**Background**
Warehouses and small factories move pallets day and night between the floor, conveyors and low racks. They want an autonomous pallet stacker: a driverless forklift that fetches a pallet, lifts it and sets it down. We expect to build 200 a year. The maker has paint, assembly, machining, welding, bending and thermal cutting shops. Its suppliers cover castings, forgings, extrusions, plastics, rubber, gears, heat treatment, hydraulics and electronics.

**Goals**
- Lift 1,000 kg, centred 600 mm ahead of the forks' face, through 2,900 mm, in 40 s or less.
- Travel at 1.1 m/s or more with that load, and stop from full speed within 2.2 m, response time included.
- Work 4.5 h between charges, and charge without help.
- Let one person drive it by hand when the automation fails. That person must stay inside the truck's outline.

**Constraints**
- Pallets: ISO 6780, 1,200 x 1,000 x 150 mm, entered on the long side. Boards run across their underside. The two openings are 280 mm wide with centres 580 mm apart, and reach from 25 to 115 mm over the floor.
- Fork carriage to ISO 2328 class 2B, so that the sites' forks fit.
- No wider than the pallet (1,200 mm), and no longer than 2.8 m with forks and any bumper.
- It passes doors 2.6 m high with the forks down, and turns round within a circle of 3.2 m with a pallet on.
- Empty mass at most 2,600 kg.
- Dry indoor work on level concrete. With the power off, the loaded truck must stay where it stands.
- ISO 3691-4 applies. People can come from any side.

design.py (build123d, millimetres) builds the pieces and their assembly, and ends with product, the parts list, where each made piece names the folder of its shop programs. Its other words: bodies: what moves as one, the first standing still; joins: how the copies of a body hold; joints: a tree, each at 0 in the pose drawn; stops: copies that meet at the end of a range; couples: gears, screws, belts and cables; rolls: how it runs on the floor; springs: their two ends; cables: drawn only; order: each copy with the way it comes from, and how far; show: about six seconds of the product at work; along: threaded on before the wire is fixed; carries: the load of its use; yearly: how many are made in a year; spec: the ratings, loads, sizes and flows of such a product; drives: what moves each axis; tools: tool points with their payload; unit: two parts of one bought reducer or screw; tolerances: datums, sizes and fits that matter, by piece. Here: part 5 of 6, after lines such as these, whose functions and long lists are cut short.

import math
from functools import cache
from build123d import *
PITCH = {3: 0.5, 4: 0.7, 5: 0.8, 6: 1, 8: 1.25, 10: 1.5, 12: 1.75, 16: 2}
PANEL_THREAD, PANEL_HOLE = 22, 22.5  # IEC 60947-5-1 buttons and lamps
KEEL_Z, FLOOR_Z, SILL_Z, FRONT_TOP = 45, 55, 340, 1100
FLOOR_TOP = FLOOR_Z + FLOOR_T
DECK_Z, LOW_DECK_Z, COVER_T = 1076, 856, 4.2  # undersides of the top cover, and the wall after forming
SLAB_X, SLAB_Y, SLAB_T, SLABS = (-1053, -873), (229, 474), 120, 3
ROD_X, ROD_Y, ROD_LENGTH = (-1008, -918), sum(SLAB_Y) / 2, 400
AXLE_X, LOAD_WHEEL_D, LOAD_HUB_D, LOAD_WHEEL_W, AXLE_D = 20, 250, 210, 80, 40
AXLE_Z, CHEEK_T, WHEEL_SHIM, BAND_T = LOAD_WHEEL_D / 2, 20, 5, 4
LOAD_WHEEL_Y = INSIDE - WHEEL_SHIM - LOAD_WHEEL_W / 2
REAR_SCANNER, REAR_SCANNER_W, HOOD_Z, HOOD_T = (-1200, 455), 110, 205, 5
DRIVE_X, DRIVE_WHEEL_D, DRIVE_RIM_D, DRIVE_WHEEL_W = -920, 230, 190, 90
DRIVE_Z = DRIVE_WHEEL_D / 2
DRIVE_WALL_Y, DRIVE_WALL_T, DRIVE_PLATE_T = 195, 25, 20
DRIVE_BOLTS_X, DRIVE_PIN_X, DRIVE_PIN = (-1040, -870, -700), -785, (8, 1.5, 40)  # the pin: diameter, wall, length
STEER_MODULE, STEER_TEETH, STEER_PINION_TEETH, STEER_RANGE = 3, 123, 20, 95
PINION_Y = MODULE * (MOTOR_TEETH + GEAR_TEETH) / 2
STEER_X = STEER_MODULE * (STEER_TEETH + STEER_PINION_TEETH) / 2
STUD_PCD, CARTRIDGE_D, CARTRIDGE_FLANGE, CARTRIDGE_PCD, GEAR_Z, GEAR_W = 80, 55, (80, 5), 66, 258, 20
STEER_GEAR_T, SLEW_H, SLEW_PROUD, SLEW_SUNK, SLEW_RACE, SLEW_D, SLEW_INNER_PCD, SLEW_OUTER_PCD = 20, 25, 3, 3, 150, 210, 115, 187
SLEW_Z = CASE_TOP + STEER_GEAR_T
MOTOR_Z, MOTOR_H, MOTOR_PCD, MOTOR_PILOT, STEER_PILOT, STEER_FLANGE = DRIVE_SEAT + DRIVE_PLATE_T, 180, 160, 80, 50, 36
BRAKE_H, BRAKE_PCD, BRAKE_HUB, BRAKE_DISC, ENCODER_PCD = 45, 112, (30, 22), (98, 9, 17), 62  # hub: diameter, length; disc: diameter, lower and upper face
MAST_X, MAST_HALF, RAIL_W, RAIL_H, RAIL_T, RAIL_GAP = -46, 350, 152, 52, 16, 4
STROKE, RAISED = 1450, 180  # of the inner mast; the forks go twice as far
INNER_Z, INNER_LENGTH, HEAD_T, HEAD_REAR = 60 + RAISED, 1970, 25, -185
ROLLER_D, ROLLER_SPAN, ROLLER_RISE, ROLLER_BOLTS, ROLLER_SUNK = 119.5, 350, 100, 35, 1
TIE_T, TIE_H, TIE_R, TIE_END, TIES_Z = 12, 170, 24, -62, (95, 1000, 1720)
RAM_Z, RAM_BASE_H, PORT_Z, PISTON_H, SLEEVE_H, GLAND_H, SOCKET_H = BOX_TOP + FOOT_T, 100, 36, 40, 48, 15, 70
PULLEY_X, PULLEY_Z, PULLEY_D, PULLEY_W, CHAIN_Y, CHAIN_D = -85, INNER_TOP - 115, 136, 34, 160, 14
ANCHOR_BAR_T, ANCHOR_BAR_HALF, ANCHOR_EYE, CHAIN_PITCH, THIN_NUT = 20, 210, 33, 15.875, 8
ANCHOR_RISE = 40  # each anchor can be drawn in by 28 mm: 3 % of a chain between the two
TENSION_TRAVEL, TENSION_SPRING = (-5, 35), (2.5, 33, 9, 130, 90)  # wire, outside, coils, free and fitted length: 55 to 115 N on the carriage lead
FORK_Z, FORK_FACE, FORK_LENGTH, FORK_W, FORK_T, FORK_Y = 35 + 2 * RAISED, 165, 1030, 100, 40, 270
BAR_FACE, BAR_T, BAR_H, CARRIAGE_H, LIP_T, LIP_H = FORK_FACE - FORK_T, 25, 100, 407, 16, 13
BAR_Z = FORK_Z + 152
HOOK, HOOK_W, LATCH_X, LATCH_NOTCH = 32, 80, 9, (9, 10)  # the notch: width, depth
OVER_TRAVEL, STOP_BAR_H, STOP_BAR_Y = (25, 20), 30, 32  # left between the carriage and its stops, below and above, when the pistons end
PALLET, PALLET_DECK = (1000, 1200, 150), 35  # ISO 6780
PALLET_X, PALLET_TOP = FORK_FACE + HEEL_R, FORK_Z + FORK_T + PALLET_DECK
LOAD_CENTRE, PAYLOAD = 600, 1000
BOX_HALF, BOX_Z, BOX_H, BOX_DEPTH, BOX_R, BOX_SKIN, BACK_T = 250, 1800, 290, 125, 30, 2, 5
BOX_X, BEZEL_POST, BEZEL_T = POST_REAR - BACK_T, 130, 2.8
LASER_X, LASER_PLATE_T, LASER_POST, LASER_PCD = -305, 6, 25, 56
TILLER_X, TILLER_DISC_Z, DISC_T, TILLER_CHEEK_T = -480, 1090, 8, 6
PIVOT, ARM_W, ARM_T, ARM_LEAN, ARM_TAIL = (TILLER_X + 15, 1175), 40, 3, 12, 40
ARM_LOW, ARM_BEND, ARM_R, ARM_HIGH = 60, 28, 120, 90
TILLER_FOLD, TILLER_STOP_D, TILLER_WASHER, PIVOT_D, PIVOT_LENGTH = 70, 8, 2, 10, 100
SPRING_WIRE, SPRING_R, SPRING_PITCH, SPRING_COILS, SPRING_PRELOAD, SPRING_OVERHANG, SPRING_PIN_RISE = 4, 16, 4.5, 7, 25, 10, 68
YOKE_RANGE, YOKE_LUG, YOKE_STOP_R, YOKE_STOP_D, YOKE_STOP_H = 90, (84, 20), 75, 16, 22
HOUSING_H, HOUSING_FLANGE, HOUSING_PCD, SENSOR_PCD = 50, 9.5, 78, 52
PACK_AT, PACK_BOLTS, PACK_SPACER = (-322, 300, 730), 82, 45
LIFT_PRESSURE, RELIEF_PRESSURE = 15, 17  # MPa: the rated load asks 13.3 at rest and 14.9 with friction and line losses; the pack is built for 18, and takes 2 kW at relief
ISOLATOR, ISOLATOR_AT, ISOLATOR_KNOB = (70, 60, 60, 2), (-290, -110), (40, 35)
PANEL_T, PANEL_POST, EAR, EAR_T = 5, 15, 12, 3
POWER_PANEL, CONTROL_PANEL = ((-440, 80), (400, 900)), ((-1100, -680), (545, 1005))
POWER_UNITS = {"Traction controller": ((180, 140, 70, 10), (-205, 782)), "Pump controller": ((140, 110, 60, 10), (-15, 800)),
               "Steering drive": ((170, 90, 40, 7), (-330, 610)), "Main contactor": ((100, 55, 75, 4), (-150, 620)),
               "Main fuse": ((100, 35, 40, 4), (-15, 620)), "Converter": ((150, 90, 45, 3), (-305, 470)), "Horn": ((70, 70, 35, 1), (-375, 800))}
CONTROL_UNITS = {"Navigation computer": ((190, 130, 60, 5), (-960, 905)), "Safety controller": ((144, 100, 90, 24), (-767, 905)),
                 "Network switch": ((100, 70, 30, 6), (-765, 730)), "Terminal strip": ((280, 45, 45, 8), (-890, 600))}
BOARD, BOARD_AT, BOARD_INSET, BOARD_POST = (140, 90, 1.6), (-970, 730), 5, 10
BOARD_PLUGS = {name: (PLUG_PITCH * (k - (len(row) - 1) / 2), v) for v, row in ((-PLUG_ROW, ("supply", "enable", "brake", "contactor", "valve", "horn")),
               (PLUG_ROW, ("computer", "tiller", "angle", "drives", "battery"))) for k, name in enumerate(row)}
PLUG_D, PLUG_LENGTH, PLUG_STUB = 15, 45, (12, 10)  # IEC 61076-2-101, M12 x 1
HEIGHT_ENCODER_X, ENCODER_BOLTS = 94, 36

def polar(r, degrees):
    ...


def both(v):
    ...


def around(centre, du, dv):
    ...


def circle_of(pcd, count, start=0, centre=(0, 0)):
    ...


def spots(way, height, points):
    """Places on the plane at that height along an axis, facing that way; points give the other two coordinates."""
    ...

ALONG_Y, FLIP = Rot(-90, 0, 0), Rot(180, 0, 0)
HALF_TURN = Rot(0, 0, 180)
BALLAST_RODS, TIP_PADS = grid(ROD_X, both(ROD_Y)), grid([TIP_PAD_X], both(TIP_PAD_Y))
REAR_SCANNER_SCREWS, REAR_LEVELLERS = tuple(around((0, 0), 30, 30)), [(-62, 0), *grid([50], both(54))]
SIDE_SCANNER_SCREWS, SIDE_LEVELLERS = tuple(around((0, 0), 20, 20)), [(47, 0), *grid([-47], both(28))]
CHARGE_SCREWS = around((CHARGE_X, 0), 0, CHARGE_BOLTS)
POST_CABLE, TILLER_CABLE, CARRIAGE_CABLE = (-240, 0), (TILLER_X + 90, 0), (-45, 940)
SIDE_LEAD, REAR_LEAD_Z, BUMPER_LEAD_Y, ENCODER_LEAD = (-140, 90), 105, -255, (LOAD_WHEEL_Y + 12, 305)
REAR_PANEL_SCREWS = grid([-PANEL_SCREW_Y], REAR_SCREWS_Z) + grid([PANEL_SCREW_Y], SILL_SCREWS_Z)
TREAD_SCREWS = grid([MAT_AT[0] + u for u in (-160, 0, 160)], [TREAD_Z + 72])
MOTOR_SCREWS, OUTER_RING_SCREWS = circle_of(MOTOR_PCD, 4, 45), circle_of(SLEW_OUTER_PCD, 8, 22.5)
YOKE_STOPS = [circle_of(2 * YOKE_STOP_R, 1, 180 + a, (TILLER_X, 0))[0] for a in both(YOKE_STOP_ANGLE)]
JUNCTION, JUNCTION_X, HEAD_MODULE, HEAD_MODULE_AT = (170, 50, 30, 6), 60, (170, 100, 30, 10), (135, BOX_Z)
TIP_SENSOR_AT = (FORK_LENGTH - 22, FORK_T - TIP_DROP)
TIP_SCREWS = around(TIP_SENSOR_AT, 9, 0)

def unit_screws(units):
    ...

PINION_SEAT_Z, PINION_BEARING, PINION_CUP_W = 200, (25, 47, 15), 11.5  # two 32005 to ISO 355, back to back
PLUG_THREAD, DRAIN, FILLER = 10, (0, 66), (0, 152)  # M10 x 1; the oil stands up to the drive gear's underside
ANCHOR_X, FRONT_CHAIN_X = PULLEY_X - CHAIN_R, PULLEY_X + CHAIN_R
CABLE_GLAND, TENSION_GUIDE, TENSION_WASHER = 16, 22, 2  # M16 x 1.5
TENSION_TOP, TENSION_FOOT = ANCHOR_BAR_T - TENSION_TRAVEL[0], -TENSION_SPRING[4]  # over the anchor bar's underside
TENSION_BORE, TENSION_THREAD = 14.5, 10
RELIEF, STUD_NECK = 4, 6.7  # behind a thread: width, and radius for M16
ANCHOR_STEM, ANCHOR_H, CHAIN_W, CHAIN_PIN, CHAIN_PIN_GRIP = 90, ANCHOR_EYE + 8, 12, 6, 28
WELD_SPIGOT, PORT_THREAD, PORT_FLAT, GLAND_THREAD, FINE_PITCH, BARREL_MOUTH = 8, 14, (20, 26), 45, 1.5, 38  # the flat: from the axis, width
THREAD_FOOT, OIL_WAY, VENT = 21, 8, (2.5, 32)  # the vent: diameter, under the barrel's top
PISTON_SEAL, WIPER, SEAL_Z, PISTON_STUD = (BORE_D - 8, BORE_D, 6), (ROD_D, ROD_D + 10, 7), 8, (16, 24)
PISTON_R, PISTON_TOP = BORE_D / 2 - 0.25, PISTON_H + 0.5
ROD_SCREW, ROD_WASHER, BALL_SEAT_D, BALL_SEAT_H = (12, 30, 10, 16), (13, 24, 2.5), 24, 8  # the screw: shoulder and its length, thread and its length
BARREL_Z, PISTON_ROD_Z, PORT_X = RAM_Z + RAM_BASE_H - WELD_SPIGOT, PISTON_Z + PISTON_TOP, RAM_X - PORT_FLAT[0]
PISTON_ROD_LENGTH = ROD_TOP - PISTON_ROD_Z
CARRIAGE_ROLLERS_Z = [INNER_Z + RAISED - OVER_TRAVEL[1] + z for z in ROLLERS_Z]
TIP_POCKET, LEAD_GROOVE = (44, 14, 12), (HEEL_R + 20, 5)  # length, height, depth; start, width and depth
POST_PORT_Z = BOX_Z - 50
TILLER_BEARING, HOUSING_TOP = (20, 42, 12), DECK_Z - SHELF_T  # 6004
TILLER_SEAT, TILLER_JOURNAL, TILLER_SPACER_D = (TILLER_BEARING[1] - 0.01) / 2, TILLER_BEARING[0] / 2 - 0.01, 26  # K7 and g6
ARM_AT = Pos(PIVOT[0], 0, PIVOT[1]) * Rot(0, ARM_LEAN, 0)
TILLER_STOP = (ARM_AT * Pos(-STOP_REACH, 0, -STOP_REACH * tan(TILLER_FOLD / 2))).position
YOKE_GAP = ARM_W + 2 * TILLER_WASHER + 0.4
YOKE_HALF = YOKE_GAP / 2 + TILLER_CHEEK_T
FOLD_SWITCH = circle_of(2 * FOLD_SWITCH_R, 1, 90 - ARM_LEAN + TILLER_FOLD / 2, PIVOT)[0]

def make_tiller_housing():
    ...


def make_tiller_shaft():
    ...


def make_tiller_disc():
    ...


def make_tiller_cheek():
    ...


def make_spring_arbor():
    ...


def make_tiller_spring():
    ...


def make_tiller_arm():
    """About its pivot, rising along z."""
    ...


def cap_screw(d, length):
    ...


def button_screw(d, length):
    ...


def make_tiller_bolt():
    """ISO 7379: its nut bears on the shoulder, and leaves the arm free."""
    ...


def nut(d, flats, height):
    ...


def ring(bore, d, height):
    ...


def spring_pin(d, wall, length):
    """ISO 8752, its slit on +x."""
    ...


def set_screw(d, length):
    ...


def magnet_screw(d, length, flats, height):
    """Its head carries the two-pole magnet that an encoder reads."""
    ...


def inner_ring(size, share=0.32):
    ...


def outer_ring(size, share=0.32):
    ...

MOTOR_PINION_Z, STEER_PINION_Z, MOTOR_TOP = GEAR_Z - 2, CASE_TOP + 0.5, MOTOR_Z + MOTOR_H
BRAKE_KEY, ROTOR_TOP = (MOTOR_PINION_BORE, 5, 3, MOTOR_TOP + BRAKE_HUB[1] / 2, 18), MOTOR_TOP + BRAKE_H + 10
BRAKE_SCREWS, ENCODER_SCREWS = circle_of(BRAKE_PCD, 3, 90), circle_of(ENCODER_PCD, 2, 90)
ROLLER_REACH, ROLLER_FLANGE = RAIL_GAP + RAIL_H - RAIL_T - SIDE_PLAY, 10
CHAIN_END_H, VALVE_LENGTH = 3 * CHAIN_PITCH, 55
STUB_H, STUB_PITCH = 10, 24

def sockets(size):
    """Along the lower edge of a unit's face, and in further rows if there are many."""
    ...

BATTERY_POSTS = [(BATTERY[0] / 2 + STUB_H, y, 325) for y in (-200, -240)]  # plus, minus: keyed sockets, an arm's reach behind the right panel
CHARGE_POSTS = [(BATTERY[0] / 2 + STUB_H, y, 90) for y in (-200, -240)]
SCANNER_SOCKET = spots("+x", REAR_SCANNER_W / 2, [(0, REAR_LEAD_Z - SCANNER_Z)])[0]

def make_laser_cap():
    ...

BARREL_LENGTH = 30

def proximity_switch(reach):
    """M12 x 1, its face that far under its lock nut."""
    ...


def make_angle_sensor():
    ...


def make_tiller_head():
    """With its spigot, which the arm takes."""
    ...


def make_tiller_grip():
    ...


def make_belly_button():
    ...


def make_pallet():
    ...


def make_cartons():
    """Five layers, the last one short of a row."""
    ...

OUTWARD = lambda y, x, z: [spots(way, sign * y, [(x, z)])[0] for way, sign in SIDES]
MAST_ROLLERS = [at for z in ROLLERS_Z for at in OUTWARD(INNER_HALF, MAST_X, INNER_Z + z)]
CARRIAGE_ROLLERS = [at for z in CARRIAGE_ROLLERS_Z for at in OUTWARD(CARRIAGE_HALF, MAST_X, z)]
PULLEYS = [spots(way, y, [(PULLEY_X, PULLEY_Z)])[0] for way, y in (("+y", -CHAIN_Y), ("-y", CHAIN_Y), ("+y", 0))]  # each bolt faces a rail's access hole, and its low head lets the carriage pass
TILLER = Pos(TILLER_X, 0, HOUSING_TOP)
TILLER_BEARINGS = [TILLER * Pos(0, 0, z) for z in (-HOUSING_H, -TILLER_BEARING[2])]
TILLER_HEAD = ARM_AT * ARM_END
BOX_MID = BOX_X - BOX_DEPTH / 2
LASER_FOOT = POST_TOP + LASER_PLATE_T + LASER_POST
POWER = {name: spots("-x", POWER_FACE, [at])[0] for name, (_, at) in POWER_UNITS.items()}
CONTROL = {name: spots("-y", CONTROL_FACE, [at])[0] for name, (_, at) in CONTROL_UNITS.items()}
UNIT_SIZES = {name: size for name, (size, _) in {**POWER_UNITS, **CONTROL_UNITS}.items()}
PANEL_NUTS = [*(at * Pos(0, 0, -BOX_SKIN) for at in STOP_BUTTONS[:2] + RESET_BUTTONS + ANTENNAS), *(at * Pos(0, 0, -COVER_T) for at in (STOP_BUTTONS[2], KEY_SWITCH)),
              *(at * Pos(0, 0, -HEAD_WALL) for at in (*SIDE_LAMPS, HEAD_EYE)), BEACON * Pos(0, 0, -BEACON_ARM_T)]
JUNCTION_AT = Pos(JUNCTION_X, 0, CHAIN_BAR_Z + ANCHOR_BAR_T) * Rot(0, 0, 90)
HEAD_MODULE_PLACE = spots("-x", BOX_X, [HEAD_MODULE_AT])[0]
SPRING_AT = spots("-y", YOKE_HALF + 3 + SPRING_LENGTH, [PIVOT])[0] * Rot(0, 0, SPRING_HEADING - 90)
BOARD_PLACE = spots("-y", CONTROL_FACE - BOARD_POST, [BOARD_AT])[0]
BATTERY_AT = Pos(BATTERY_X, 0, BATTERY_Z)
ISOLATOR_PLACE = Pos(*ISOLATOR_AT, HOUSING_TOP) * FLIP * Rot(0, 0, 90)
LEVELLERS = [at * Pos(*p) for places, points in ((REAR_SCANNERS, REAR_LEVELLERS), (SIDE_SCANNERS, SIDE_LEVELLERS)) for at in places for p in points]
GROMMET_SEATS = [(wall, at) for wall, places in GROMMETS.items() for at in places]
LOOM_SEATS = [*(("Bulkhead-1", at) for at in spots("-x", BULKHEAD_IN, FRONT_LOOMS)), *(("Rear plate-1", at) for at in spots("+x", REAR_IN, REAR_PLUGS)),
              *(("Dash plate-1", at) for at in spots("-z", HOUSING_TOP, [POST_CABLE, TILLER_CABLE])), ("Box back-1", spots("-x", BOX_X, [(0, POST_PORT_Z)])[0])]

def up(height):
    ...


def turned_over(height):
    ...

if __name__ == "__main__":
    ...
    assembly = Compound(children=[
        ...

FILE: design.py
        Pos(LASER_X, 0, LASER_FOOT) * make_laser_cap(),  # Laser cap-1
        # ---- tiller
        TILLER * make_tiller_housing(),  # Tiller housing-1
        *[TILLER * at * cap_screw(6, 16) for at in spots("-z", -HOUSING_FLANGE, circle_of(HOUSING_PCD, 4, 45))],  # Tiller housing screw

        *[at * inner_ring(TILLER_BEARING) for at in TILLER_BEARINGS],  # Tiller bearing inner
        *[at * outer_ring(TILLER_BEARING) for at in TILLER_BEARINGS],  # Tiller bearing outer
        TILLER * up(TILLER_BEARING[2] - HOUSING_H) * ring(20.2, TILLER_SPACER_D, HOUSING_H - 2 * TILLER_BEARING[2]),  # Tiller spacer-1
        TILLER * make_tiller_shaft(),  # Tiller shaft-1
        TILLER * turned_over(-HOUSING_H) * ring(8.4, 24, 2),  # Tiller shaft washer-1
        TILLER * turned_over(-HOUSING_H - 2) * magnet_screw(8, 16, 13, 10),  # Tiller magnet, thread lock-1
        TILLER * turned_over(-HOUSING_H) * make_angle_sensor(),  # Tiller angle sensor-1
        *[TILLER * at * cap_screw(4, 10) for at in spots("-z", -HOUSING_H - EAR_T, circle_of(SENSOR_PCD, 2))],  # Angle sensor screw
        *[at * ring(8.4, YOKE_STOP_D, YOKE_STOP_H) for at in spots("+z", DECK_Z, YOKE_STOPS)],  # Yoke stop
        *[at * cap_screw(8, 30) for at in spots("+z", DECK_Z + YOKE_STOP_H, YOKE_STOPS)],  # Yoke stop screw
        TILLER * spots("+y", TILLER_SPACER_D / 2 + 20, [(0, -HOUSING_H / 2)])[0] * set_screw(8, 20),  # Drag screw-1
        Pos(TILLER_X, 0, TILLER_DISC_Z) * make_tiller_disc(),  # Tiller disc-1
        *[Pos(0, y, 0) * make_tiller_cheek() for y in both((YOKE_GAP + TILLER_CHEEK_T) / 2)],  # Tiller cheek
        Pos(TILLER_STOP.X, -30, TILLER_STOP.Z) * ALONG_Y * HALF_TURN * spring_pin(TILLER_STOP_D, 1.5, 100),  # Tiller stop-1
        ARM_AT * make_tiller_arm(),  # Tiller arm-1
        ARM_AT * spots("+y", -ARM_W / 2, [(0, SPRING_PIN_RISE)])[0] * HALF_TURN * spring_pin(TILLER_STOP_D, 1.5, 60),  # Arm pin-1
        *[at * ring(10.5, 20, TILLER_WASHER) for at in OUTWARD(YOKE_GAP / 2 - TILLER_WASHER, *PIVOT)],  # Thrust washer
        SPRING_AT * make_tiller_spring(),  # Tiller spring-1
        OUTWARD(YOKE_HALF, *PIVOT)[1] * make_spring_arbor(),  # Spring arbor-1
        OUTWARD(YOKE_HALF, *FOLD_SWITCH)[0] * proximity_switch(TILLER_CHEEK_T),  # Fold switch-1
        OUTWARD(YOKE_HALF, *PIVOT)[0] * make_tiller_bolt(),  # Tiller bolt-1
        OUTWARD(PIVOT_LENGTH - YOKE_HALF, *PIVOT)[1] * nut(8, 13, 9.2),  # Tiller nut-1
        TILLER_HEAD * make_tiller_head(),  # Tiller head-1
        *[TILLER_HEAD * turn * make_tiller_grip() for turn in (HALF_TURN, Pos())],  # Tiller grip
        TILLER_HEAD * make_belly_button(),  # Belly button-1
        *[TILLER_HEAD * at * button_screw(6, 16) for at in OUTWARD(ARM_W / 2, 0, -20)],  # Tiller head screw
        # ---- its load
        Pos(PALLET_X, 0, PALLET_TOP) * make_pallet(),  # Pallet-1
        Pos(PALLET_X + 155, 0, PALLET_TOP) * make_cartons(),  # Cartons-1
    ])


# ================================================================ the product
COUNT = {}  # copies of each piece
PIECES = {}


def made(name, count, material, finish, folder=None, **more):
    COUNT[name], PIECES[name] = count, {"folder": folder or name.lower().replace(" ", "_").replace("-", "_"), "material": material, "finish": finish, **more}


def bought(name, count, what, finish=None, material=None, grams=None, **more):
    COUNT[name], PIECES[name] = count, {"bought": what, **{k: v for k, v in dict(finish=finish, material=material, grams=grams).items() if v}, **more}


def thread(male, d, start, end, pitch=None):
    return {"male": male, "d": d, "pitch": pitch or PITCH[d], "from": list(start), "to": list(end)}


def taps(d, points, z0, z1):
    return [thread(False, d, (*p, z0), (*p, z1)) for p in points]


def post_threads(d, height, stud):
    return [thread(True, d, (0, 0, 0), (0, 0, -stud)), *taps(d, [(0, 0)], height, height - min(height - 2, 3 * d))]


S235, S355, DC01, C45, CASE_STEEL, CHROMOLY = "mild steel S235", "structural steel S355", "steel DC01", "steel C45", "case-hardening steel 16MnCr5", "alloy steel 42CrMo4"
SPRING_STEEL = "spring steel"
BLACK, GREY, BLUE, ORANGE, STEEL, ZINC, DARK = "#262b30 paint", "#70767d paint", "#1450e0 plastic", "#ff8a30 plastic", "steel", "zinc steel", "#1c1e21 plastic"
BARREL = [thread(True, PANEL_THREAD, (0, 0, 0), (0, 0, -BARREL_LENGTH), 1)]

for name, count in {"Side plate": 2, "Bulkhead": 1, "Rear plate": 1, "Mid wall": 1, "Drive wall": 2, "Inner cheek": 2, "Wheel box top": 2, "Outer rail": 2, "Anchor bar": 1,
                    "Mast foot": 2, "Cylinder collar": 2, "Inner rail": 2, "Inner tie": 2, "Mast head": 1, "Head cheek": 2, "Head tie": 1, "Pulley lug": 6, "Rod socket": 2, "Carriage stop": 1,
                    "Roller plate": 2, "Upper fork bar": 1, "Lower fork bar": 1, "Chain bar": 1, "Backrest bracket": 2, "Drive plate": 1, "Cylinder base": 2, "Cylinder barrel": 2,
                    "Mast tie": 3, "Upper gusset": 2, "Lower gusset": 2, "Head apron": 1, "Tiller shaft": 1, "Tiller disc": 1}.items():
    made(name, count, S355, BLACK)
for name, count in {"Battery shelf": 1, "Dash plate": 1, "Dash gusset": 2, "Console wall": 1, "Cover bearer": 7, "Side scanner shelf": 2, "Side scanner roof": 2, "Rear scanner shelf": 2, "Scanner hood": 2,
                    "Fender": 2, "Ballast slab": 2 * SLABS, "Tail weight": 1, "Right foot guard": 1, "Left foot guard": 1, "Backrest frame": 1, "Backrest rail": 1, "Backrest slat": 6, "Sensor post": 1, "Laser plate": 1,
                    "Tiller cheek": 2, "Tiller arm": 1, "Box back": 1, "Beacon arm": 1, "Bay wall": 1, "Bay floor": 1, "Deck bar": 1, "Collar strap": 2, "Top flag": 1, "Pulley keeper": 3, "Heel plate": 1,
                    "Bay step": 1, "Grab handle": 1}.items():
    made(name, count, S235, BLACK)
for name, count in {"Right panel": 1, "Left panel": 1, "Console cap": 1, "Box side": 2, "Bay side": 1}.items():
    made(name, count, DC01, BLACK)
for name, count in {"Anti-tip pad": 2, "Load axle": 2, "Hub spacer": 2, "Wheel spacer": 4, "Pulley pin": 3, "Pulley spacer": 9}.items():
    made(name, count, C45, ZINC)
for name in ("Motor pinion", "Drive gear", "Steering pinion"):
    made(name, 1, CASE_STEEL, STEEL)
made("Floor plate", 1, S355, BLACK, threads=taps(12, BALLAST_RODS, FLOOR_TOP, FLOOR_Z) + taps(10, TIP_PADS, FLOOR_Z, FLOOR_TOP) + taps(6, CHARGE_SCREWS, FLOOR_Z, FLOOR_TOP))
made("Skirt rail", 2, S235, GREY)
made("Load wheel hub", 2, "cast iron", BLACK)
made("Gear case", 1, "ductile iron", GREY)
made("Case cover", 1, "ductile iron", GREY)
made("Drive rim", 1, "ductile iron", BLACK)
made("Wheel shaft", 1, CHROMOLY, STEEL)
made("Pinion cartridge", 1, C45, STEEL)
for name in ("Cone spacer", "Crown spacer", "Bearing spacer"):
    made(name, 1, C45, STEEL)
made("Steering gear", 1, C45, STEEL)
made("Head sleeve", 2, S355, BLACK, threads=[thread(False, GLAND_THREAD, (0, 0, SLEEVE_H), (0, 0, THREAD_FOOT), FINE_PITCH)])
made("Cylinder gland", 2, "ductile iron", "blackened steel", threads=[thread(True, GLAND_THREAD, (0, 0, THREAD_FOOT + 2), (0, 0, SLEEVE_H - RELIEF), FINE_PITCH)])
made("Piston rod", 2, "hardened shaft steel", "chrome", threads=taps(PISTON_STUD[0], [(0, 0)], 0, PISTON_STUD[1] + 4) + taps(ROD_SCREW[2], [(0, 0)], PISTON_ROD_LENGTH, PISTON_ROD_LENGTH - ROD_SCREW[3] - 4))
made("Piston", 2, "ductile iron", STEEL, threads=[thread(True, PISTON_STUD[0], (0, 0, PISTON_TOP + PISTON_STUD[1]), (0, 0, PISTON_TOP + RELIEF))])
made("Chain pulley", 2, C45, BLACK, "pulley")
made("Cable pulley", 1, C45, "#1478f0 paint", "pulley")
made("Chain anchor", 4, CHROMOLY, "blackened steel", threads=[thread(True, 16, (0, 0, -RELIEF), (0, 0, -ANCHOR_STEM))])
made("Tension sleeve", 1, "aluminium 6061-T6", "aluminium", threads=[thread(False, CABLE_GLAND, (0, 0, TENSION_TOP), (0, 0, TENSION_TOP - TENSION_THREAD), FINE_PITCH)])
made("Tension spring", 1, SPRING_STEEL, STEEL)
made("Tiller spring", 1, SPRING_STEEL, STEEL)
made("Spring arbor", 1, "acetal (POM)", DARK)
made("Mast screen", 2, "PC", "clear")
made("Power panel", 1, "aluminium 5052-H32", "aluminium")
made("Control panel", 1, "aluminium 5052-H32", "aluminium")
made("Tiller housing", 1, "aluminium 6061-T6", "aluminium")
made("Rear scanner seat", 2, S235, BLACK)
made("Side scanner seat", 2, S235, BLACK)
made("Battery slide", 2, "HDPE", "#e8e8e0 plastic")
made("Vehicle board", 1, "FR4", "green")
made("Right trim", 1, DC01, "#ff8a30 paint")
made("Left trim", 1, DC01, "#ff8a30 paint")
made("Back pad", 1, "ABS", "#16268c plastic")
made("Top cover", 1, "ABS", BLUE)
made("Deck cover", 1, "ABS", BLUE)
made("Console cover", 1, "ABS", BLUE)
made("Rear cover", 1, "ABS", "#262b30 plastic")
made("Display bezel", 1, "ABS", ORANGE)
made("Sensor head", 1, "ABS", ORANGE)

for what, names in {
        "ISO4762 M3x6": {"Board screw": 4}, "ISO4762 M3x14": {"Tip screw": 4}, "ISO4762 M4x30": {"Fan screw": 4},
        "ISO4762 M4x10": {"Encoder screw": 2, "Sensor screw": 6, "Junction screw, thread lock": 2, "Camera screw, thread lock": 2, "Height encoder screw": 2, "Top switch screw": 2,
                          "Angle sensor screw": 2, "Isolator screw, thread lock": 2, "Power unit screw, thread lock": len(unit_screws(POWER_UNITS)), "Control unit screw": len(unit_screws(CONTROL_UNITS))},
        "ISO4762 M5x16": {"Laser screw": 3, "Strap screw, thread lock": 4}, "ISO4762 M5x35": {"Head screw": 4}, "ISO4762 M5x55": {"Brake screw": 3},
        "ISO4762 M6x16": {"Tiller housing screw": 4}, "ISO4762 M6x20": {"Case cover screw": 6, "Steering motor screw": 4, "Contact screw": 2, "Post screw": 3},
        "ISO4762 M8x25": {"Motor screw": 4}, "ISO4762 M8x35": {"Inner ring screw": 6}, "ISO4762 M10x25": {"Stop screw": 2}, "ISO4762 M10x30": {"Carriage roller screw": 16, "Anti-tip screw": 2},
        "ISO4762 M4x8": {"Head module screw": 4}, "ISO4762 M4x12": {"Display screw": 4}, "ISO4762 M8x30": {"Yoke stop screw": 2},
        "ISO7380 M5x12": {"Top cover screw": 4, "Bay floor screw, thread lock": 6, "Bay side screw, thread lock": 4, "Deck cover screw": 6, "Console screw": 8, "Rear cover screw": 6, "Bezel screw": 4}, "ISO7380 M5x16": {"Motor pinion screw, thread lock": 1},
        "ISO7380 M6x12": {"Panel screw": 8, "Front panel screw": 8, "Rear panel screw": len(REAR_PANEL_SCREWS), "Panel foot screw": 2, "Box screw": 2}, "ISO7380 M6x20": {"Hood screw": 4, "Bumper screw": 4, "Pad screw": 4, "Step screw, thread lock": len(TREAD_SCREWS)},
        "ISO7380 M6x16": {"Tiller head screw": 2, "Roof screw": 4, "Screen screw": 8}, "ISO10642 M5x12": {"Safety scanner screw": 8, "Side scanner screw": 8},
        "ISO10642 M5x16": {"Cartridge screw, thread lock": 4}, "ISO10642 M8x35": {"Steering gear screw": 8, "Outer ring screw": 8}, "ISO10642 M10x25": {"Mast roller screw": 16},
        "ISO7089 M12": {"Rod washer": 2}, "ISO10642 M4x12": {"Slide screw": 8}, "ISO10642 M6x20": {"Axle screw, thread lock": 4}, "ISO4762 M6x25": {"Levelling screw, thread lock": len(LEVELLERS)},
        "ISO4762 M10x16": {"Battery stop, thread lock": 2}, "ISO4017 M16x50": {"Tail bolt, thread lock": 4},
        "ISO4017 M8x20": {"Gear bolt, thread lock": 2, "Battery bolt, thread lock": 4}, "ISO4017 M10x20": {"Shaft bolt, thread lock": 1, "Backrest leg bolt, thread lock": 2}, "ISO7380 M10x20": {"Pulley bolt, thread lock": 3},
        "ISO10642 M10x80": {"Pack screw": 2}, "ISO4017 M12x25": {"Mast bolt, thread lock": 12}, "ISO4017 M12x30": {"Backrest bolt, thread lock": 4}, "ISO4017 M12x40": {"Drive bolt": 6},
        "ISO4032 M12": {"Wheel nut": 5, "Ballast nut": 4}, "ISO4032 M16": {"Anchor nut": 4}, "ISO4035 M16": {"Anchor top nut": 4, "Anchor lock nut": 4}, "ISO7040 M8": {"Tiller nut": 1},
        "NYLON M10": {"Thrust washer": 2}, f"ROD M12x{ROD_LENGTH}": {"Ballast rod": 4}, "ROD M12x40": {"Wheel stud": 5},
        "ISO2338 8x28": {"Case dowel": 2}, "ISO7040 M5": {"Chain pin nut": 4}, "ISO4026 M8x25": {"Cylinder screw": 2},
        "BEARING 6205": {"Pulley bearing inner": 6, "Pulley bearing outer": 6}, "BEARING 6004": {"Tiller bearing inner": 2, "Tiller bearing outer": 2},
        "ORING 156x2.5": {"Cover O-ring": 1}}.items():
    for name, count in names.items():
        bought(name, count, what)
for what, names in {
        "sealed ball bearing 6208-2RS, 40 x 80 x 18": {"Wheel bearing inner": 4, "Wheel bearing outer": 4}, "tapered roller bearing 32005, 25 x 47 x 15": {"Pinion bearing cone": 2, "Pinion bearing cup": 2},
        "tapered roller bearing 32008, 40 x 68 x 19": {"Shaft bearing cone": 1, "Shaft bearing cup": 1}, "tapered roller bearing 32006, 30 x 55 x 17": {"Cover bearing cone": 1, "Cover bearing cup": 1},
        "combined roller bearing 119.5 on flange plate, 20 kN, side roller adjustable": {"Roller ring": 8}}.items():
    for name, count in names.items():
        bought(name, count, what, STEEL, "bearing steel 100Cr6")
for name, (count, what) in {"Gear key": (1, "parallel key DIN 6885 A 6 x 6 x 25"), "Crown key": (1, "parallel key DIN 6885 A 10 x 8 x 50"), "Motor key": (1, "parallel key DIN 6885 A 5 x 5 x 18"),
                            "Steering key": (1, "parallel key DIN 6885 A 6 x 6 x 28"), "Gear washer": (2, "shaft end washer 8.4 x 30 x 4"),
                            "Shaft washer": (1, "shaft end washer 10.5 x 38 x 4"), "Pulley washer": (3, "shaft end washer 10.5 x 38 x 4"), "Motor washer": (1, "shaft end washer 5.3 x 20 x 3"),
                            "Tiller shaft washer": (1, "washer ISO 7093 8.4 x 24 x 2"), "Pad washer": (4, "washer ISO 7093 6.4 x 18 x 1.6"), "Pack spacer": (2, "spacer sleeve 10.5 x 24 x 45"),
                            "Ballast washer": (4, "washer ISO 7093 13 x 37 x 3"), "Yoke stop": (2, "spacer sleeve 8.4 x 16 x 22"), "Tiller spacer": (1, "bearing spacer sleeve 20.2 x 26 x 26"),
                            "Bearing shim": (1, "shim ring 30 x 36, 0.1 to 1 thick, chosen to set the bearings' play"),
                            "Pinion shim": (1, "shim ring DIN 988 25 x 35, 0.1 to 1.2 thick, chosen to set the pinion's depth"), "Brake key": (1, "parallel key DIN 6885 A 5 x 5 x 18"),
                            "Crown shim": (1, "shim ring DIN 988 40 x 50, 0.1 to 1.2 thick, chosen to set the backlash"),
                            "Screen washer": (8, "washer ISO 7093 6.4 x 18 x 1.6"), "Tension washer": (1, "washer 16.2 x 30 x 2"),
                            "Chain end": (4, "end links of leaf chain LH1022, 15.875 pitch, 33 kN")}.items():
    bought(name, count, what, STEEL, C45)
for name, (count, what) in {"Shaft seal": (1, "shaft seal 50 x 72 x 8"), "Nose seal": (1, "shaft seal 60 x 75 x 8"), "End cap": (1, "sealing cap 55 x 8"),
                            "Grommet": (len(GROMMET_SEATS), "split cable grommet 18 x 7"), "Loom grommet": (len(LOOM_SEATS), "cable grommet 28 x 23"), "Box grommet": (2, "cable grommet 22.5 x 20")}.items():
    bought(name, count, what, "black rubber", "rubber NBR")
bought("Levelling spring", len(LEVELLERS), "stack of 16 disc springs DIN 2093 B 12.5, 13.6 free", "blackened steel", SPRING_STEEL)
bought("Steering stop", 3, "slotted spring pin ISO 8752 12 x 40", "blackened steel", SPRING_STEEL)
for name, count, length in (("Tiller stop", 1, 100), ("Arm pin", 1, 60), ("Drive pin", 2, DRIVE_PIN[2])):
    bought(name, count, f"slotted spring pin ISO 8752 8 x {length}", "blackened steel", SPRING_STEEL)
bought("Chain pin", 4, "hardened anchor pin for the leaf chain, 6 x 28, with head and M5 end", STEEL, CHROMOLY, threads=[thread(True, 5, (0, 0, -CHAIN_PIN_GRIP), (0, 0, -CHAIN_PIN_GRIP - 9))])
bought("Tiller bolt", 1, "shoulder screw ISO 7379 10 x 100, M8", "blackened steel", CHROMOLY, threads=[thread(True, 8, (0, 0, -PIVOT_LENGTH), (0, 0, -PIVOT_LENGTH - 13))])
bought("Drag screw", 1, "set screw M8 x 20 with nylon tip", ZINC, C45, threads=[thread(True, 8, (0, 0, 0), (0, 0, -18))])
for name, what in (("Drain plug", "magnetic screw plug M10 x 1 with bonded seal"), ("Filler plug", "breather plug M10 x 1 with bonded seal")):
    bought(name, 1, what, ZINC, C45, threads=[thread(True, PLUG_THREAD, (0, 0, 0), (0, 0, -10), 1)])
bought("Lead gland", 2, "cable gland M16 x 1.5 for 10 mm", "chrome", "brass C360", threads=[thread(True, CABLE_GLAND, (0, 0, 0), (0, 0, -8), FINE_PITCH)])
bought("Piston seal", 2, "polyurethane piston seal 27 x 35 x 6", "#2050c0 plastic", "TPU")
bought("Guide band", 2, "piston guide tape 9.7 x 1.5, bronze-filled PTFE, cut from the roll", "#6a5030 plastic", "PTFE", flexible=True)
bought("Rod bush", 2, "dry sliding bush ISO 3547, 30 x 34 x 30, PTFE on a bronze back", "bronze", "phosphor bronze")
bought("Spherical washer", 2, "spherical washer DIN 6319 C 13, hardened", "blackened steel", CASE_STEEL)
bought("Conical seat", 2, "conical seat washer DIN 6319 D 14.2, hardened", "blackened steel", CASE_STEEL)
bought("Rod screw", 2, "shoulder screw ISO 7379 12 x 30, M10, with thread lock", "blackened steel", CHROMOLY, threads=[thread(True, ROD_SCREW[2], (0, 0, -ROD_SCREW[1]), (0, 0, -ROD_SCREW[1] - ROD_SCREW[3]))])
bought("Wiper", 2, "polyurethane wiper seal 30 x 40 x 7", "#2050c0 plastic", "TPU")
for name, count, what in (("Load tyre", 2, "polyurethane press-on tyre 250 x 80, 1500 kg"), ("Drive tyre", 1, "polyurethane press-on tyre 230 x 90, 1680 kg")):
    bought(name, count, what, "#5a4636 plastic", "TPU")
    bought(f"{name} band", count, what, STEEL, S355)
bought("Roller hub", 8, PIECES["Roller ring"]["bought"], STEEL, C45, threads=taps(10, around((0, 0), ROLLER_BOLTS, ROLLER_BOLTS), 0, ROLLER_FLANGE))
BEVEL_SET, SLEWING_RING = "spiral bevel reducer gear set 7:49, module 3", "sealed crossed roller slewing bearing 90 x 210 x 31"
TRACTION, STEERING = "traction motor 24 V 1.57 kW, 5 N m, 3000 rpm", "steering servo gearmotor 24 V 400 W with two-channel absolute encoder, planetary 35:1, 40 N m at its output"
bought("Bevel pinion", 1, BEVEL_SET, STEEL, CASE_STEEL, threads=taps(8, [(0, 0)], GEAR_Z + GEAR_W - 0.5, GEAR_Z + GEAR_W - 18.5))
bought("Crown wheel", 1, BEVEL_SET, STEEL, CASE_STEEL)
bought("Slewing ring inner", 1, SLEWING_RING, STEEL, CHROMOLY)
bought("Slewing ring outer", 1, SLEWING_RING, STEEL, CHROMOLY, threads=taps(8, OUTER_RING_SCREWS, SLEW_H, 0))
bought("Traction stator", 1, TRACTION, "#33373c paint", "aluminium A380", 9500, threads=taps(5, BRAKE_SCREWS, MOTOR_TOP, MOTOR_TOP - 16))
bought("Traction rotor", 1, TRACTION, STEEL, C45, 4000, threads=taps(5, [(0, 0)], MOTOR_PINION_Z + 0.5, MOTOR_PINION_Z + 14.5) + taps(5, [(0, 0)], ROTOR_TOP, ROTOR_TOP - 14))
bought("Brake", 1, "spring-applied disc brake 24 V 30 W, 8 N m", ZINC, C45, 2950, threads=taps(4, ENCODER_SCREWS, BRAKE_H, BRAKE_H - 10))
bought("Brake disc", 1, PIECES["Brake"]["bought"], STEEL, C45, 250)
bought("Motor encoder", 1, "magnetic safety encoder, two separate channels of 1024 lines", DARK, "PBT-GF30", 90)
for name, d, length in (("Encoder magnet, thread lock", 5, 10), ("Tiller magnet, thread lock", 8, 16)):
    bought(name, 1, f"hexagon screw M{d} x {length} with a position magnet in its head", STEEL, "stainless steel 304", threads=[thread(True, d, (0, 0, 0), (0, 0, -length))])
bought("Steering motor", 1, STEERING, "#33373c paint", "aluminium A380", 4300)
bought("Steering output", 1, STEERING, STEEL, C45, 600, threads=taps(8, [(0, 0)], STEER_PINION_Z + 0.5, STEER_PINION_Z + 18.5))
bought("Zero switch", 1, "inductive proximity switch M12 x 1", "chrome", "brass C360", 40, threads=[thread(True, 12, (0, 0, 0), (0, 0, -DRIVE_PLATE_T - 2), 1)])
bought("Fold switch", 1, "inductive safety switch M12 x 1, two channels, range 4 mm", "chrome", "brass C360", 35, threads=[thread(True, 12, (0, 0, 0), (0, 0, -TILLER_CHEEK_T), 1)])
bought("Burst valve", 2, "hose burst valve M14 x 1.5 with hose tail", ZINC, C45, 110, threads=[thread(True, PORT_THREAD, (0, 0, 0), (0, 0, -12), FINE_PITCH)])
TIP_TAPS = [thread(False, 3, at.position, (at * up(-7)).position) for at in spots("+y", FORK_W / 2 - TIP_POCKET[2], TIP_SCREWS)]
for name, count, threads in (("Fork", 2, TIP_TAPS), ("Fork hook", 4, taps(12, [(-LATCH_X, 0)], HOOK, 0))):
    bought(name, count, "forged sensor fork ISO 2328 class 2B, 100 x 40 x 1030, 1,000 kg at 600, with hooks, tip pocket and lead groove", BLACK, CHROMOLY, threads=threads)
bought("Fork latch", 2, "indexing plunger M12, pin 6", ZINC, C45, 70, threads=[thread(True, 12, (0, 0, 0), (0, 0, -22))])
bought("Power pack", 1, f"hydraulic power pack 24 V 2.2 kW, 2.5 ml pump for 18 MPa, 7 l tank, {RELIEF_PRESSURE} MPa relief, pressure sensor, check valve, proportional and manual lowering valves", "#4a4e54 paint", S235, 24000,
       threads=[thread(False, 10, (60, y, 0), (36, y, 0)) for y in both(PACK_BOLTS / 2)])
bought("Battery", 1, "LiFePO4 traction battery 24 V 200 Ah with battery management, protection and thermistor", "#3c4148 paint", S235, 120000)
bought("Charging contacts", 1, "floor charging collector, two poles, 100 A", "copper", "PA6-GF30", 900)
bought("Panel post", 8, "hexagon spacer M6 x 15, male and female", ZINC, C45, threads=post_threads(6, PANEL_POST, 6))
bought("Board post", 4, "hexagon spacer M3 x 10, male and female", "brass", "brass C360", threads=post_threads(3, BOARD_POST, 6))
bought("Bezel post", 4, "hexagon spacer M5 x 130, male and female", ZINC, C45, threads=post_threads(5, BEZEL_POST, BACK_T))
bought("Laser post", 3, "hexagon spacer M5 x 25, male and female", ZINC, C45, threads=post_threads(5, LASER_POST, 8))
bought("Panel nut", len(PANEL_NUTS), "panel nut M22 x 1", DARK, "PA6-GF30", threads=[thread(False, PANEL_THREAD, (0, 0, 0), (0, 0, 5), 1)])
for name, (what, finish, grams) in {
        "Traction controller": ("traction motor controller 24 V 250 A, CAN, safe torque off", "#2b4c9b paint", 1900), "Pump controller": ("pump motor controller 24 V 200 A, CAN, safe enable", "#2b4c9b paint", 1100),
        "Steering drive": ("servo drive 24 V 60 A, CAN, safe torque off", "#2b4c9b paint", 500), "Main contactor": ("main contactor 250 A with precharge resistor, coil 24 V 12 W", "#30343a paint", 700),
        "Main fuse": ("fuse holder with a 200 A fuse and branch fuses of 50 A and 20 A", "#b8281e paint", 220), "Converter": ("isolated DC converter 24 V to 24 V, 300 W, with input fuse", "aluminium", 900), "Horn": ("horn 24 V 12 W", "#30343a paint", 250),
        "Navigation computer": ("navigation computer 24 V 45 W with radio", "aluminium", 1800), "Safety controller": ("safety controller 24 V 10 W, two channels, with speed monitor, relays and Ethernet", "#e8c010 paint", 850),
        "Network switch": ("Ethernet switch 24 V 40 W, with a PoE+ port of 30 W", "#30343a paint", 400), "Terminal strip": ("fused terminal strip 24 V", "#9aa0a6 paint", 450),
        "Head module": ("Ethernet input and output module 24 V with switch", "#30343a paint", 220), "Carriage junction": ("sensor junction box with Ethernet switch, PoE+ in, 24 V out", "#30343a paint", 250),
        "Battery isolator": ("battery isolating switch 250 A, push to open", "#b8281e paint", 550),
        "Top switch": ("inductive proximity switch 40 x 36, range 10 mm", "#d8b010 paint", 90)}.items():
    bought(name, 1, what, finish, "aluminium A380", grams)
bought("Pallet camera", 2, "3D camera 24 V 5 W", "#30343a paint", "aluminium A380", 200)
bought("Heel sensor", 2, "distance sensor 24 V", "#30343a paint", "aluminium A380", 70)
bought("Tip sensor", 2, "photoelectric sensor 24 V", "#c8b060 plastic", "PBT-GF30", 12)
bought("Height encoder", 1, "absolute draw-wire safety encoder 4 m, two channels", "#30343a paint", "aluminium A380", 550)
bought("Fan", 1, "fan 120 x 25, 24 V 4 W", DARK, "PBT-GF30", 160)
bought("Safety scanner", 2, "safety laser scanner 24 V 7 W, 275 degrees", "#2c3036 paint", "aluminium A380", 1150,
       threads=[*taps(5, REAR_SCANNER_SCREWS, 0, 10), thread(True, PLUG_STUB[0], SCANNER_SOCKET.position, (SCANNER_SOCKET * up(PLUG_STUB[1])).position, 1)])
bought("Scanner plug", 2, "keyed M12 cable plug, 8 poles, moulded on its lead", DARK, "PA6-GF30", 20, threads=[thread(False, PLUG_STUB[0], (0, 0, 0), (0, 0, PLUG_STUB[1] + 1), 1)])
bought("Side scanner", 2, "compact safety laser scanner 24 V 6 W, 270 degrees", "#34507c paint", "aluminium A380", 800, threads=taps(5, SIDE_SCANNER_SCREWS, 0, 10))
bought("Bumper", 1, "foam safety bumper ISO 13856-3 on its backing plate, 720 long, 210 deep", "black rubber", "PVC", 2800)
bought("Presence mat", 1, "pressure-sensitive safety mat ISO 13856-1, 380 x 350, two channels, non-slip top", "black rubber", "PVC", 1900)
bought("Display", 1, "touch display 10 inch, 24 V 8 W", DARK, "PC-ABS", 750, threads=taps(4, around((0, 0), 80, 50), 0, 10))
for name, (count, what, finish, grams) in {
        "Stop button": (3, "emergency stop button 22 mm, two channels", "#e81838 plastic", 60), "Reset button": (2, "push button 22 mm", "#e8e8e8 plastic", 35), "Antenna": (2, "radio antenna, 22 mm mount", DARK, 40),
        "Key switch": (1, "key selector switch 22 mm, off, automatic and manual, with a supply contact and two mode channels", "#d0d4da plastic", 50), "Signal lamp": (2, "LED signal lamp 24 V 2 W", "#c8ffe0 plastic", 110), "Head camera": (1, "3D camera 24 V 5 W, 22 mm mount", DARK, 180),
        "Beacon": (1, "LED beacon 24 V 2 W", "#30e8a8 plastic", 90)}.items():
    bought(name, count, what, finish, "PBT-GF30", grams, threads=BARREL)
LASER, TILLER_UNIT = "navigation laser scanner 24 V 10 W, 360 degrees", "tiller head with throttle, lift keys and belly switch"
bought("Navigation laser", 1, LASER, "#d8dade paint", "aluminium A380", 600, threads=taps(5, circle_of(LASER_PCD, 3, 180), 0, 10))
bought("Laser window", 1, LASER, "#e81860 plastic", "PC", 60)
bought("Laser cap", 1, LASER, DARK, "PC", 30)
bought("Tiller angle sensor", 1, "contactless absolute angle encoder", DARK, "PBT-GF30", 60)
bought("Tiller head", 1, TILLER_UNIT, BLUE, "PA6-GF30", 700, threads=[thread(False, 6, (0, y, -20), (0, 0, -20)) for y in both(ARM_W / 2 - ARM_T - 0.2)])
bought("Tiller grip", 2, TILLER_UNIT, DARK, "PA6-GF30", 170)
bought("Belly button", 1, TILLER_UNIT, "#e83828 plastic", "PA6-GF30", 50)
bought("Pallet", 1, "plastic pallet 1200 x 1000", "#0a6cf0 plastic", "HDPE", 18000, prop=True)
bought("Cartons", 1, "48 cartons in stretch film", "#e4c6be plastic", "card", 150000, prop=True)


def each(*names):
    """All copies of these pieces."""
    return [f"{name}-{k + 1}" for name in names for k in range(COUNT[name])]


def nth(name, *numbers):
    return [f"{name}-{k}" for k in numbers]


def span(name, first, last):
    return nth(name, *range(first, last + 1))


def joined(kind, *rows):
    """Each row: a copy, and those that are joined to it."""
    return [[row[0], other, kind] for row in rows for other in row[1:]]


TWO = (1, 2)
BODIES = {
    "chassis": [],
    "steering": [*each("Gear case", "Pinion bearing cup", "Pinion cartridge", "Cartridge screw, thread lock", "Shaft seal", "Shaft bearing cup", "Case cover", "Cover O-ring", "Case cover screw", "Drain plug", "Filler plug",
                       "Cover bearing cup", "End cap", "Case dowel", "Steering gear", "Steering gear screw", "Nose seal", "Slewing ring inner", "Inner ring screw"), "Steering stop-1"],
    "drive wheel": each("Wheel shaft", "Shaft bearing cone", "Crown spacer", "Crown shim", "Crown key", "Crown wheel", "Bearing spacer", "Bearing shim", "Cover bearing cone", "Shaft washer", "Shaft bolt, thread lock", "Wheel stud", "Drive rim", "Drive tyre band", "Drive tyre", "Wheel nut"),
    "bevel pinion": [*each("Bevel pinion", "Pinion shim", "Pinion bearing cone", "Cone spacer", "Gear key", "Drive gear"), "Gear washer-1", "Gear bolt, thread lock-1"],
    "traction rotor": each("Traction rotor", "Motor key", "Motor pinion", "Motor washer", "Motor pinion screw, thread lock", "Brake key", "Brake disc", "Encoder magnet, thread lock"),
    "steering pinion": [*each("Steering output", "Steering key", "Steering pinion"), "Gear washer-2", "Gear bolt, thread lock-2"],
    **{f"{hand} load wheel": [f"Load wheel hub-{k}", f"Load tyre band-{k}", f"Load tyre-{k}", *nth("Wheel bearing outer", 2 * k - 1, 2 * k)] for k, hand in zip(TWO, ("right", "left"))},
    "inner mast": [*each("Inner rail", "Inner tie", "Top flag", "Mast head", "Head cheek", "Head tie", "Head apron", "Pulley keeper", "Rod socket", "Rod screw", "Rod washer", "Spherical washer", "Conical seat", "Piston rod", "Piston",
                         "Piston seal", "Guide band", "Pulley lug", "Pulley bearing inner", "Pulley spacer", "Pulley pin", "Pulley washer", "Pulley bolt, thread lock", "Mast roller screw", "Carriage stop", "Stop screw"), *span("Roller hub", 1, 4)],
    **{f"pulley {k}": [copy, *nth("Pulley bearing outer", 2 * k - 1, 2 * k)] for k, copy in enumerate(each("Chain pulley", "Cable pulley"), 1)},
    "carriage": [*each("Roller plate", "Upper fork bar", "Lower fork bar", "Chain bar", "Heel plate", "Fork", "Fork hook", "Fork latch", "Backrest frame", "Backrest rail", "Backrest slat", "Backrest bracket", "Backrest bolt, thread lock", "Backrest leg bolt, thread lock",
                       "Pallet camera", "Heel sensor", "Carriage junction", "Sensor screw", "Junction screw, thread lock", "Camera screw, thread lock", "Tip sensor", "Tip screw", "Carriage roller screw"), *span("Roller hub", 5, 8), "Lead gland-2",
                 *(f"{name}-{k}" for name in ("Chain anchor", "Anchor top nut", "Anchor nut", "Anchor lock nut", "Chain end", "Chain pin", "Chain pin nut") for k in (3, 4))],
    **{f"roller {k}": [f"Roller ring-{k}"] for k in range(1, 9)},
    "pallet": each("Pallet", "Cartons"),
    "tensioner": [*each("Tension sleeve", "Tension washer"), "Lead gland-1"],
    "tiller yoke": each("Tiller shaft", "Tiller spacer", "Tiller bearing inner", "Tiller shaft washer", "Tiller magnet, thread lock", "Tiller disc", "Tiller cheek", "Tiller stop", "Thrust washer", "Tiller bolt", "Tiller nut",
                        "Tiller spring", "Spring arbor", "Fold switch"),
    "tiller": each("Tiller arm", "Arm pin", "Tiller head", "Tiller grip", "Belly button", "Tiller head screw")}

JOINS = [
    *joined("weld", ["Floor plate-1", *each("Side plate", "Bulkhead", "Rear plate", "Mid wall", "Drive wall")], ["Bulkhead-1", *each("Side plate", "Inner cheek", "Wheel box top", "Dash plate", "Dash gusset")],
            ["Rear plate-1", *each("Side plate", "Drive wall", "Console wall", "Rear scanner shelf", "Grab handle"), *nth("Cover bearer", 1, 5, 6)], ["Mid wall-1", *each("Side plate", "Drive wall", "Battery shelf")],
            ["Dash plate-1", *each("Dash gusset", "Console wall")], ["Console wall-1", *nth("Cover bearer", 2, 3, 4), "Deck bar-1"], ["Bay wall-1", "Battery shelf-1", "Deck bar-1", "Cover bearer-7"],
            *([f"Side plate-{k}", f"Wheel box top-{k}", f"Skirt rail-{k}", f"Side scanner shelf-{k}", "Battery shelf-1"] for k in TWO),
            *([f"Fender-{k}", f"Side plate-{k}", f"Side scanner shelf-{k}"] for k in TWO),
            *([f"Inner cheek-{k}", f"Wheel box top-{k}"] for k in TWO),
            *([f"Outer rail-{k}", *each("Mast tie"), f"Mast foot-{k}", f"Cylinder collar-{k}", guard] for k, guard in zip(TWO, each("Right foot guard", "Left foot guard"))),
            ["Mast foot-1", "Right foot guard-1"], ["Mast foot-2", "Left foot guard-1"], ["Mast tie-3", "Anchor bar-1"], ["Inner tie-1", "Top flag-1"],
            *([f"{name} gusset-{k}", f"Outer rail-{k}", "Mast tie-3"] for name in ("Upper", "Lower") for k in TWO),
            *([f"Cylinder barrel-{k}", f"Cylinder base-{k}", f"Head sleeve-{k}"] for k in TWO), *([f"Inner rail-{k}", *each("Inner tie"), f"Head cheek-{k}"] for k in TWO),
            ["Mast head-1", *each("Inner rail", "Head cheek", "Head tie", "Head apron", "Rod socket", "Pulley lug", "Pulley keeper")], ["Head tie-1", *each("Head cheek")],
            *([f"Roller plate-{k}", *each("Upper fork bar", "Lower fork bar", "Chain bar")] for k in TWO), ["Lower fork bar-1", *each("Chain bar", "Heel plate")],
            ["Backrest frame-1", *each("Backrest rail", "Backrest slat", "Backrest bracket")], ["Backrest rail-1", *each("Backrest slat")],
            ["Sensor post-1", "Laser plate-1"], ["Box back-1", *each("Box side")], each("Box side"), ["Tiller disc-1", *each("Tiller shaft", "Tiller cheek")]),
    *joined("press", *([f"Load wheel hub-{k}", f"Load tyre band-{k}", *nth("Wheel bearing outer", 2 * k - 1, 2 * k)] for k in TWO), ["Drive rim-1", "Drive tyre band-1"],
            ["Gear case-1", *each("Shaft bearing cup", "Shaft seal", "Case dowel")], ["Case cover-1", "Cover bearing cup-1", "End cap-1"], ["Bevel pinion-1", *each("Pinion bearing cone")],
            ["Pinion cartridge-1", *each("Pinion bearing cup")], *([f"Drive pin-{k}", "Drive plate-1", f"Drive wall-{k}"] for k in TWO),
            ["Wheel shaft-1", "Shaft bearing cone-1"], ["Steering gear-1", "Nose seal-1", "Steering stop-1"], ["Drive plate-1", *nth("Steering stop", 2, 3)],
            *([copy, *nth("Pulley bearing outer", 2 * k - 1, 2 * k)] for k, copy in enumerate(each("Chain pulley", "Cable pulley"), 1)),
            *([f"Cylinder gland-{k}", f"Wiper-{k}", f"Rod bush-{k}"] for k in TWO), ["Tiller housing-1", *each("Tiller bearing outer")], ["Tiller stop-1", *each("Tiller cheek")], ["Arm pin-1", "Tiller arm-1"],
            *([wall, copy] for (wall, _), copy in zip(GROMMET_SEATS + LOOM_SEATS, each("Grommet", "Loom grommet"))), *([f"Box side-{k}", f"Box grommet-{k}"] for k in TWO)),
    *joined("glue", ["Right panel-1", "Right trim-1"], ["Left panel-1", "Left trim-1"], ["Bay floor-1", "Presence mat-1"]),
    *joined("rests", ["Cartons-1", "Pallet-1"])]


def hinge(name, on, at, axis, **more):
    return {"name": name, "type": "hinge", "on": on, "moves": name, "at": list(at), "axis": list(axis), **more}


X, Y, Z = (1, 0, 0), (0, 1, 0), (0, 0, 1)
LIFT, PULL_OUT, SET_DOWN = [-RAISED, STROKE - RAISED], 1100, (PALLET[2] - PALLET_TOP) / 2
CARRIAGE_RANGE = [LIFT[0] - OVER_TRAVEL[0], LIFT[1] + OVER_TRAVEL[1]]

JOINTS = [
    hinge("steering", "chassis", (DRIVE_X, 0, SLEW_Z + SLEW_H / 2), Z, range=list(both(STEER_RANGE))),
    hinge("drive wheel", "steering", (DRIVE_X, 0, DRIVE_Z), Y),
    hinge("bevel pinion", "steering", (DRIVE_X, PINION_Y, PINION_SEAT_Z + 20), Z),
    hinge("traction rotor", "steering", (DRIVE_X, 0, MOTOR_Z + 20), Z),
    hinge("steering pinion", "chassis", (DRIVE_X + STEER_X, 0, MOTOR_Z + 10), Z),
    *(hinge(f"{hand} load wheel", "chassis", (AXLE_X, y, AXLE_Z), Y) for hand, y in zip(("right", "left"), both(LOAD_WHEEL_Y))),
    {"name": "lift", "type": "slide", "on": "chassis", "moves": "inner mast", "at": [MAST_X, 0, INNER_Z + ROLLER_RISE], "axis": Z, "range": LIFT},
    {"name": "carriage", "type": "slide", "on": "inner mast", "moves": "carriage", "at": [MAST_X, 0, CARRIAGE_ROLLERS_Z[0]], "axis": Z, "range": CARRIAGE_RANGE},
    {"name": "pallet", "type": "slide", "on": "carriage", "moves": "pallet", "at": [FORK_FACE + LOAD_CENTRE, 0, FORK_Z + FORK_T], "axis": X, "range": [0, PULL_OUT], "loose": True},
    *(hinge(f"pulley {k}", "inner mast", at.position, Y) for k, at in enumerate(PULLEYS, 1)),
    *(hinge(f"roller {k}", "inner mast" if k < 5 else "carriage", (at * up(24)).position, Y) for k, at in enumerate(MAST_ROLLERS + CARRIAGE_ROLLERS, 1)),
    hinge("tiller yoke", "chassis", (TILLER_X, 0, HOUSING_TOP - HOUSING_H / 2), Z, range=list(both(YOKE_RANGE)), holds_by=["Drag screw-1", "Tiller spacer-1"]),
    hinge("tiller", "tiller yoke", (PIVOT[0], 0, PIVOT[1]), Y, range=[-TILLER_FOLD, 0]),
    {"name": "tensioner", "type": "slide", "on": "chassis", "moves": "tensioner", "at": [ANCHOR_X, 0, TIES_Z[2] + ANCHOR_BAR_T / 2], "axis": Z, "range": list(TENSION_TRAVEL), "holds_by": "load"}]


# ================================================================ chains, hoses and leads
BEND = 3.5  # bending radius, in diameters
HEAVY, THIN = 11, 6  # 35 mm2 single core; shielded signal lead
RED, SOOT, SLATE, GREEN, YELLOW = "#b02018 rubber", "black rubber", "#55595f rubber", "#2f7d4a rubber", "#c8a818 rubber"
BAY_X, SIDE_Y, LOW_Z, HIGH_Z, OVER_Z, UNDER_BAY_Z, REAR_X, SLOT = -400, -440, 500, 986, 838, 400, -1098, 9  # lanes of the looms
VALVE_X = PORT_X - VALVE_LENGTH


def port(way, x, y, z):
    """Where a lead leaves a piece, and which way."""
    k = "xyz".index(way[1])
    return spots(way, (x, y, z)[k], [[c for i, c in enumerate((x, y, z)) if i != k]])[0]


def socket(at, size, k):
    return at * Pos(*sockets(size)[k], size[2] + STUB_H)


def plug(name, k):
    return socket({**POWER, **CONTROL}[name], UNIT_SIZES[name], k)


def board(name):
    return BOARD_PLACE * Pos(*BOARD_PLUGS[name], BOARD[2])


def tail(device):
    return device * turned_over(-BARREL_LENGTH)


def laid(d, start, end, *moves, on="chassis"):
    """The points of a lead with its corners rounded. A move sets coordinates; named axes line it up with its end."""
    r = BEND * d
    first, last = ((at * up(r)).position for at in (start, end))
    corners = [start.position, first]
    for move in moves:
        values = move if isinstance(move, dict) else {axis: getattr(last, axis.upper()) for axis in move}
        corners.append(Vector(*(values.get(axis, c) for axis, c in zip("xyz", corners[-1]))))
    corners += [last, end.position]
    corners = [p for p, before in zip(corners, [None, *corners]) if before is None or (p - before).length > 0.01]
    points = [(corners[0], Plane(start).z_dir)]
    for before, p, after in zip(corners, corners[1:], corners[2:]):
        a, b = (p - before).normalized(), (after - p).normalized()
        half = math.radians(a.get_angle(b)) / 2
        if half > 0.005:
            points += [(p - a * r * math.tan(half), a), (p + (b - a).normalized() * r * (1 / math.cos(half) - 1), (a + b).normalized()), (p + b * r * math.tan(half), b)]
    points.append((corners[-1], -Plane(end).z_dir))
    return [[on, [round(c, 2) for c in p], [round(c, 3) for c in way]] for k, (p, way) in enumerate(points) if k == 0 or (p - points[k - 1][0]).length > 0.5]


def cable(d, finish, through):
    return {"d": d, "finish": finish, "through": through}


def lead(d, finish, start, end, *moves, on="chassis"):
    return cable(d, finish, laid(d, start, end, *moves, on=on))


def hop(d, finish, start, end, **lane):
    """Out to a lane, straight across and in again."""
    return lead(d, finish, start, end, lane, "".join(axis for axis in "xyz" if axis not in lane))


def low_loom(k):
    """From the control panel down to just below it, past the battery and into the power bay."""
    return dict(y=SIDE_Y - SLOT * (k % 5)), dict(z=LOW_Z + SLOT * (k // 5)), dict(x=BAY_X - SLOT * (k % 3 - 1))


def high_loom(k, x):
    """From the control panel up under the console, forward, and down under the dash gussets."""
    return dict(y=SIDE_Y - SLOT * (k % 5)), dict(z=HIGH_Z + SLOT * (k // 5)), dict(x=x - 130), dict(x=x - 50, z=POWER_PANEL[1][1] + 12 + SLOT * (k // 5)), dict(x=x)


def over_pulley(y, r):
    """Up the back of a pulley, over it and down its front."""
    return [["inner mast", [PULLEY_X + polar(r, a)[0], y, PULLEY_Z + polar(r, a)[1]], [polar(1, a - 90)[0], 0, polar(1, a - 90)[1]]] for a in range(180, -1, -30)]


def up_the_post(d, finish, start, end, k, dx, y, dz, *moves):
    return lead(d, finish, start, end, *high_loom(k, -296 - SLOT * k), dict(y=y), dict(x=POST_CABLE[0] + dx), dict(z=POST_PORT_Z + dz), *moves)


def into_head(d, finish, k, end, dx, y, z, *moves):
    """From the head module up through the top of the display box."""
    return lead(d, finish, head(k), end, dict(x=BOX_MID + dx), dict(y=y, z=BOX_Z + BOX_H / 2 - 30), dict(z=z), *moves)


head = lambda k: socket(HEAD_MODULE_PLACE, HEAD_MODULE, k)
junction = lambda k: socket(JUNCTION_AT, JUNCTION, k)
TRACTION_CONTROL, PUMP_CONTROL, STEER_CONTROL, CONTACTOR, FUSE, CONVERTER, HORN = ([plug(name, k) for k in range(size[3])] for name, (size, _) in POWER_UNITS.items())
COMPUTER, SAFETY, SWITCH, STRIP = ([plug(name, k) for k in range(size[3])] for name, (size, _) in CONTROL_UNITS.items())
PLUS, MINUS, CHARGE_PLUS, CHARGE_MINUS = (BATTERY_AT * port("+x", *p) for p in BATTERY_POSTS + CHARGE_POSTS)
CHAIN_START = ANCHOR_RISE + ANCHOR_EYE + CHAIN_END_H + CHAIN_D / 2
WIRE_X, BAR_LANE_Z, TIP_LEAD_Z = HEIGHT_ENCODER_X + 16, BAR_Z + BAR_H + 50, FORK_Z + TIP_SENSOR_AT[1]
ISOLATOR_IN, ISOLATOR_OUT = (socket(ISOLATOR_PLACE, ISOLATOR, k) for k in (1, 0))
LOOP_Z, LOOP_R = DECK_Z + 38, 28


def deck_loop(start, lane, dx, dy, hand, rise):
    """A lead up through the deck and round half a turn, which is its slack for the tiller's swivel and fold."""
    x, z = TILLER_CABLE[0] + dx, LOOP_Z + rise
    return [*laid(4, start, port("-z", x, dy, DECK_Z + 18), dict(y=SIDE_Y - lane * SLOT), dict(z=HIGH_Z + SLOT), dict(x=x - 150), dict(x=x - 40, z=885 + 5 * lane), "x", "y"),
            *(["chassis", [x + 20 + u, dy + hand * v, z], way] for u, v, way in ((0, 0, X), (LOOP_R, LOOP_R, (0, hand, 0)), (0, 2 * LOOP_R, (-1, 0, 0))))]


def to_rear_scanner(start, y, lane, z):
    """Down behind the ballast in a bow, whose slack lets the scanner come 170 mm out, to be unplugged in the open."""
    end, bow = port("+x", REAR_SCANNER[0] + REAR_SCANNER_W / 2 + PLUG_LENGTH, y, REAR_LEAD_Z), y - math.copysign(155, y)
    return lead(THIN, YELLOW, start, end, dict(y=lane), dict(z=z), "x", dict(z=UNDER_BAY_Z), "y", dict(z=350), dict(y=bow, z=270), dict(y=y, z=190), "z")


def up_the_arm(y):
    """Between the cheeks, and up the hollow arm past pivot and pin."""
    places = (ARM_AT * Pos(11, y, -ARM_TAIL), ARM_AT * Pos(11, y, ARM_LOW), TILLER_HEAD * Pos(0, y, -ARM_HIGH), TILLER_HEAD * Pos(0, y, -40))
    return [["tiller yoke", [TILLER_X + 36, y, LOOP_Z + y - 4], (-1, 0, 0)], *(["tiller", list(at.position), list(Plane(at).z_dir)] for at in places)]
